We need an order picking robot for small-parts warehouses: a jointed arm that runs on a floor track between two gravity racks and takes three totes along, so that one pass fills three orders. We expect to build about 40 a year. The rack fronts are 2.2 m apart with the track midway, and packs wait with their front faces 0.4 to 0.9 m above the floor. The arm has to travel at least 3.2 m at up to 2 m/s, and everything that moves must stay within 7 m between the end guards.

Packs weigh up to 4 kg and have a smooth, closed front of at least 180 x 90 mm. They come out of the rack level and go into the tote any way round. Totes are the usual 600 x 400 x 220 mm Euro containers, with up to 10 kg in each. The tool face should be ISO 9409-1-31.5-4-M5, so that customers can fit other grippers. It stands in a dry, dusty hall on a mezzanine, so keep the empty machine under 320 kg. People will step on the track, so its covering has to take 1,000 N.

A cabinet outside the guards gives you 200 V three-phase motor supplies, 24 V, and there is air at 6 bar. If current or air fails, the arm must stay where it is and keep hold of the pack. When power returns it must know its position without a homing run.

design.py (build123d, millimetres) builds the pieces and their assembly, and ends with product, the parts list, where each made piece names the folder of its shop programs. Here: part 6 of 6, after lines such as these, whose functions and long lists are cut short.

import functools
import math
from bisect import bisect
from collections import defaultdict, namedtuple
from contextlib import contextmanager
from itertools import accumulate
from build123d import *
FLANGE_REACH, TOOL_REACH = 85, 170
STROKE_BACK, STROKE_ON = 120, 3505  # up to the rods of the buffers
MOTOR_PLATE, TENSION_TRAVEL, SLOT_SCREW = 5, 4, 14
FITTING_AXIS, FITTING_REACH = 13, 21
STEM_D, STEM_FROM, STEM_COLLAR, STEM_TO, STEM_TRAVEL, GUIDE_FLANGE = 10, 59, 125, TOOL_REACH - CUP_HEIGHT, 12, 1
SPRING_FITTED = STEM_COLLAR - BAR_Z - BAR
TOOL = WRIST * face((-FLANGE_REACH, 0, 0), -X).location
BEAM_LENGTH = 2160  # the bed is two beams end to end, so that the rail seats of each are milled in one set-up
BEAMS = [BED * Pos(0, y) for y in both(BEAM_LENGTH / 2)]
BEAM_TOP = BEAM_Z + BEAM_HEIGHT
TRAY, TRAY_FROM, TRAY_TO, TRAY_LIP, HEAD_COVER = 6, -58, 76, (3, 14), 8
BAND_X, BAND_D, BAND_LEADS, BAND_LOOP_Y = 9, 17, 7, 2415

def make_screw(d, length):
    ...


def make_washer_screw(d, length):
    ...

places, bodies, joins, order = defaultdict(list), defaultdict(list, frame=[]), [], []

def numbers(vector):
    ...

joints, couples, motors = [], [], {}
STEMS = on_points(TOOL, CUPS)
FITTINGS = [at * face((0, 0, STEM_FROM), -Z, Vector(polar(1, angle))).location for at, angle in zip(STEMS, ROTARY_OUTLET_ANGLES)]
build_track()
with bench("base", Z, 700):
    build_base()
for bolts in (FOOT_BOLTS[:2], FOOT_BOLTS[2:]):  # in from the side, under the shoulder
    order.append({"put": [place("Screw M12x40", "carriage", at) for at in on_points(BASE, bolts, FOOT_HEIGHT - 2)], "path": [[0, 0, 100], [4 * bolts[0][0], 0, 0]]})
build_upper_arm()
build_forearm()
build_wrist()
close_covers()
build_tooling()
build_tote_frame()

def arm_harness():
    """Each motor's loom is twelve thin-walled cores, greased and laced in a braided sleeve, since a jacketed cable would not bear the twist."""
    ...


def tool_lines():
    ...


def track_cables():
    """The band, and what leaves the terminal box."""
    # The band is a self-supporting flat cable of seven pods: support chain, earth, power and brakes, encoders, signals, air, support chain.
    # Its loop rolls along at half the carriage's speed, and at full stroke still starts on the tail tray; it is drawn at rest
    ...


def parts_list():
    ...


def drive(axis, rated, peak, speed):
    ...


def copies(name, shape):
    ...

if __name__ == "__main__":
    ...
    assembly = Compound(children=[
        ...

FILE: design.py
        *copies("Washer screw M4x14", make_washer_screw(4, SLOT_SCREW)),  # Washer screw M4x14
        *copies("Washer screw M5x14", make_washer_screw(5, SLOT_SCREW)),  # Washer screw M5x14
        *copies("Screw M3x6", make_screw(3, 6)),  # Screw M3x6
        *copies("Screw M3x8", make_screw(3, 8)),  # Screw M3x8
        *copies("Screw M3x10", make_screw(3, 10)),  # Screw M3x10
        *copies("Screw M3x14", make_screw(3, 14)),  # Screw M3x14
        *copies("Screw M3x16", make_screw(3, 16)),  # Screw M3x16
        *copies("Screw M3x30", make_screw(3, 30)),  # Screw M3x30
        *copies("Screw M3x35", make_screw(3, 35)),  # Screw M3x35
        *copies("Screw M3x45", make_screw(3, 45)),  # Screw M3x45
        *copies("Screw M4x8", make_screw(4, 8)),  # Screw M4x8
        *copies("Screw M4x10", make_screw(4, 10)),  # Screw M4x10
        *copies("Screw M4x12", make_screw(4, 12)),  # Screw M4x12
        *copies("Screw M4x16", make_screw(4, 16)),  # Screw M4x16
        *copies("Screw M4x20", make_screw(4, 20)),  # Screw M4x20
        *copies("Screw M4x40", make_screw(4, 40)),  # Screw M4x40
        *copies("Screw M4x45", make_screw(4, 45)),  # Screw M4x45
        *copies("Screw M4x55", make_screw(4, 55)),  # Screw M4x55
        *copies("Screw M5x8", make_screw(5, 8)),  # Screw M5x8
        *copies("Screw M5x10", make_screw(5, 10)),  # Screw M5x10
        *copies("Screw M5x14", make_screw(5, 14)),  # Screw M5x14
        *copies("Screw M5x16", make_screw(5, 16)),  # Screw M5x16
        *copies("Screw M5x20", make_screw(5, 20)),  # Screw M5x20
        *copies("Screw M5x30", make_screw(5, 30)),  # Screw M5x30
        *copies("Screw M5x40", make_screw(5, 40)),  # Screw M5x40
        *copies("Screw M5x70", make_screw(5, 70)),  # Screw M5x70
        *copies("Screw M6x12", make_screw(6, 12)),  # Screw M6x12
        *copies("Screw M6x16", make_screw(6, 16)),  # Screw M6x16
        *copies("Screw M6x20", make_screw(6, 20)),  # Screw M6x20
        *copies("Screw M6x25", make_screw(6, 25)),  # Screw M6x25
        *copies("Screw M6x45", make_screw(6, 45)),  # Screw M6x45
        *copies("Screw M8x20", make_screw(8, 20)),  # Screw M8x20
        *copies("Screw M8x25", make_screw(8, 25)),  # Screw M8x25
        *copies("Screw M8x30", make_screw(8, 30)),  # Screw M8x30
        *copies("Screw M8x110", make_screw(8, 110)),  # Screw M8x110
        *copies("Screw M8x120", make_screw(8, 120)),  # Screw M8x120
        *copies("Screw M10x70", make_screw(10, 70)),  # Screw M10x70
        *copies("Screw M12x40", make_screw(12, 40)),  # Screw M12x40
    ])

    product = {
        "name": "Order picking robot on a floor track",
        "yearly": 40,
        "pieces": parts_list(),
        "bodies": bodies,
        "joins": joins,
        "joints": joints,
        "couples": couples,
        "stops": [{"joint": "track", "at": -STROKE_BACK, "between": ["Carriage-1", "Buffer rod-1"]}, {"joint": "track", "at": STROKE_ON, "between": ["Carriage-1", "Buffer rod-3"]},
                  *[{"joint": f"cup {k}", "at": 0, "between": [f"Stem clip-{k}", f"Guide bush-{2 * k - 1}"]} for k in (1, 2)],
                  *[{"joint": f"cup {k}", "at": STEM_TRAVEL, "between": [f"Cup stem-{k}", f"Guide bush-{2 * k}"]} for k in (1, 2)]],
        "springs": [{"copy": f"Cup spring-{k}", "from": ["flange", numbers((at * Pos(0, 0, STEM_COLLAR - SPRING_FITTED)).position)], "to": [f"cup {k}", numbers((at * Pos(0, 0, STEM_COLLAR)).position)]} for k, at in enumerate(STEMS, 1)],
        # Rated: no more than the unit's rating, nor than (motor torque x belt ratio - drag) x unit ratio x 0.7; on the track, motor torque x ratio x 0.95.
        # Drag at a unit's input: 1.1 N m in size 40, 0.74 in size 32, 0.33 in sizes 20 and 17, 0.15 in size 14.
        # Peak: the drive's current limit, 1.3 to 1.8 times the motor's rated torque; it pulls the 5M belts with at most 170 of their 270 N.
        # Both hold up to the motors' 3000 rpm; the top speeds are for short moves, in the motors' intermittent range.
        # The two shock absorbers at each end stop 160 kg from the full 2 m/s with the drive still pushing: 440 of their 800 J, at about 3 g.
        "drives": [drive("track", 900, 1200, 2000), drive("J1", 118, 250, 200), drive("J2", 244, 380, 180), drive("J3", 111, 160, 220), drive("J4", 17, 25, 330), drive("J5", 17, 25, 330), drive("J6", 5.4, 12, 450)],
        "tools": [{"on": "Tool flange-1", "at": numbers((TOOL * Pos(0, 0, TOOL_REACH)).position), "payload_kg": 4}],
        # Rails, all from the cabinet outside the guards through the feed connector:
        #   200 V three-phase from seven servo drives, each fused and watching its motor's heat: track 9 A (13 peak), J1 and J2 4.4 A (8 peak), J3 3.8 A (6 peak), J4 and J5 1.6 A (3 peak), J6 1 A (2 peak)
        #   24 V, 3 A for the seven brakes, one output each; 5 V, 0.7 A for the seven encoders, the arm's six backed by the battery board's 3.6 V cells and the track's by a cell in its drive
        #   24 V, 0.4 A for sensors and valve; air at 6 bar
        #   The cabinet's two-channel stop circuit (buttons, door locks, pendant) takes torque off all drives and drops the brake rail.
        #   Earth: studs on beam, base and mast; each moving link is earthed by the core to its own motor, which sits on bare metal.
        # Loads and their cables:
        #   track motor, brake and encoder: drive 7, hybrid cable 10 from the feed connector; two overtravel switches: cabinet inputs, leads 4
        #   band pod 2: earth to the base's stud; pods 3 and 4: power and brakes, and encoders, through the two glands of the base connector
        #   pod 5: 24 V and signals to the terminal box, and from there the signal connector, three tote sensors and the regulator's pressure switch (cabinet inputs, leads 4); pod 6: air to the regulator and the base's union
        #   J1 to J6 motor, brake and encoder: drives 1 to 6, one orange loom each from the base connector (7, 7, 7, 6, 6, 5)
        #   J5, J6 and signal part at the harness connector under the elbow's cover, and air at the union beside it, which also frees the J4 belt
        #   battery board: red lead 3 to the base connector's encoder contacts
        #   tool board: signal lead 4 from the signal connector; it switches the valve's two coils, and feeds the vacuum switch and the pack sensor (leads 4)
        #   the pack sensor's 24 V, 0 V and signal cross J6 on three of the rotary union's slip rings, with an M8 plug on each side
        "cables": track_cables() + arm_harness() + tool_lines(),
        "order": order,
        "show": [
            {"move": {"track": 1200, "J2": 17, "J3": -6, "J5": -23}, "seconds": 1},
            {"move": {"J2": 4, "J3": -24, "J5": -28, "cup 1": 8, "cup 2": 8}, "seconds": 0.4},
            {"move": {"J2": 17, "J3": -6, "J5": -23, "cup 1": 0, "cup 2": 0}, "seconds": 0.4},
            {"move": {"track": 700, "J1": 96, "J2": -6, "J3": -32, "J5": -143, "J6": 90}, "seconds": 0.9},
            {"move": {"J2": -14, "J3": -21, "J5": -124}, "seconds": 0.4},
            {"move": {"J2": -6, "J3": -32, "J5": -143}, "seconds": 0.3},
            {"move": {"track": 300, "J1": 195, "J2": 1, "J3": 2, "J4": 15, "J5": 3, "J6": -15}, "seconds": 0.9},
            {"move": {"J1": 193, "J2": -7, "J3": -13, "J4": 13, "J5": -5, "cup 1": 8, "cup 2": 8}, "seconds": 0.4},
            {"move": {"J1": 195, "J2": 1, "J3": 2, "J4": 15, "J5": 3, "cup 1": 0, "cup 2": 0}, "seconds": 0.4},
            {"move": {"track": 0, "J1": 130, "J2": -22, "J3": -53, "J4": 0, "J5": -148, "J6": 40}, "seconds": 0.8},
            {"move": {"J2": -28, "J3": -42, "J5": -131}, "seconds": 0.3},
            {"move": {"J2": -22, "J3": -53, "J5": -148}, "seconds": 0.3},
            {"move": {"J1": 0, "J2": 0, "J3": 0, "J5": 0, "J6": 0}, "seconds": 1}],
        "stands": False,
        "mounted": [f"Levelling foot-{k}" for k in range(1, 11)],  # anchored to the floor through their lugs, with the site's M12 anchors
        "carries": [{"on": [f"Tote-{k}"], "newtons": 100} for k in (1, 2, 3)],
        "spec": {"grams": 258000, "loads": [{"on": "Cable tray-3", "newtons": 1000, "way": [0, 0, -1], "at": [BAND_X, BEAMS[1].position.Y - BEAM_LENGTH / 4, BEAM_TOP + TRAY]}],  # a footstep
                 "flows": [{"of": "air", "bar": 0.6, "in": numbers((stem * Pos(0, 0, STEM_TO + 3)).position), "out": numbers((fitting * Pos(FITTING_REACH - 2, 0, FITTING_AXIS)).position), "bore": 2} for stem, fitting in zip(STEMS, FITTINGS)]},
    }
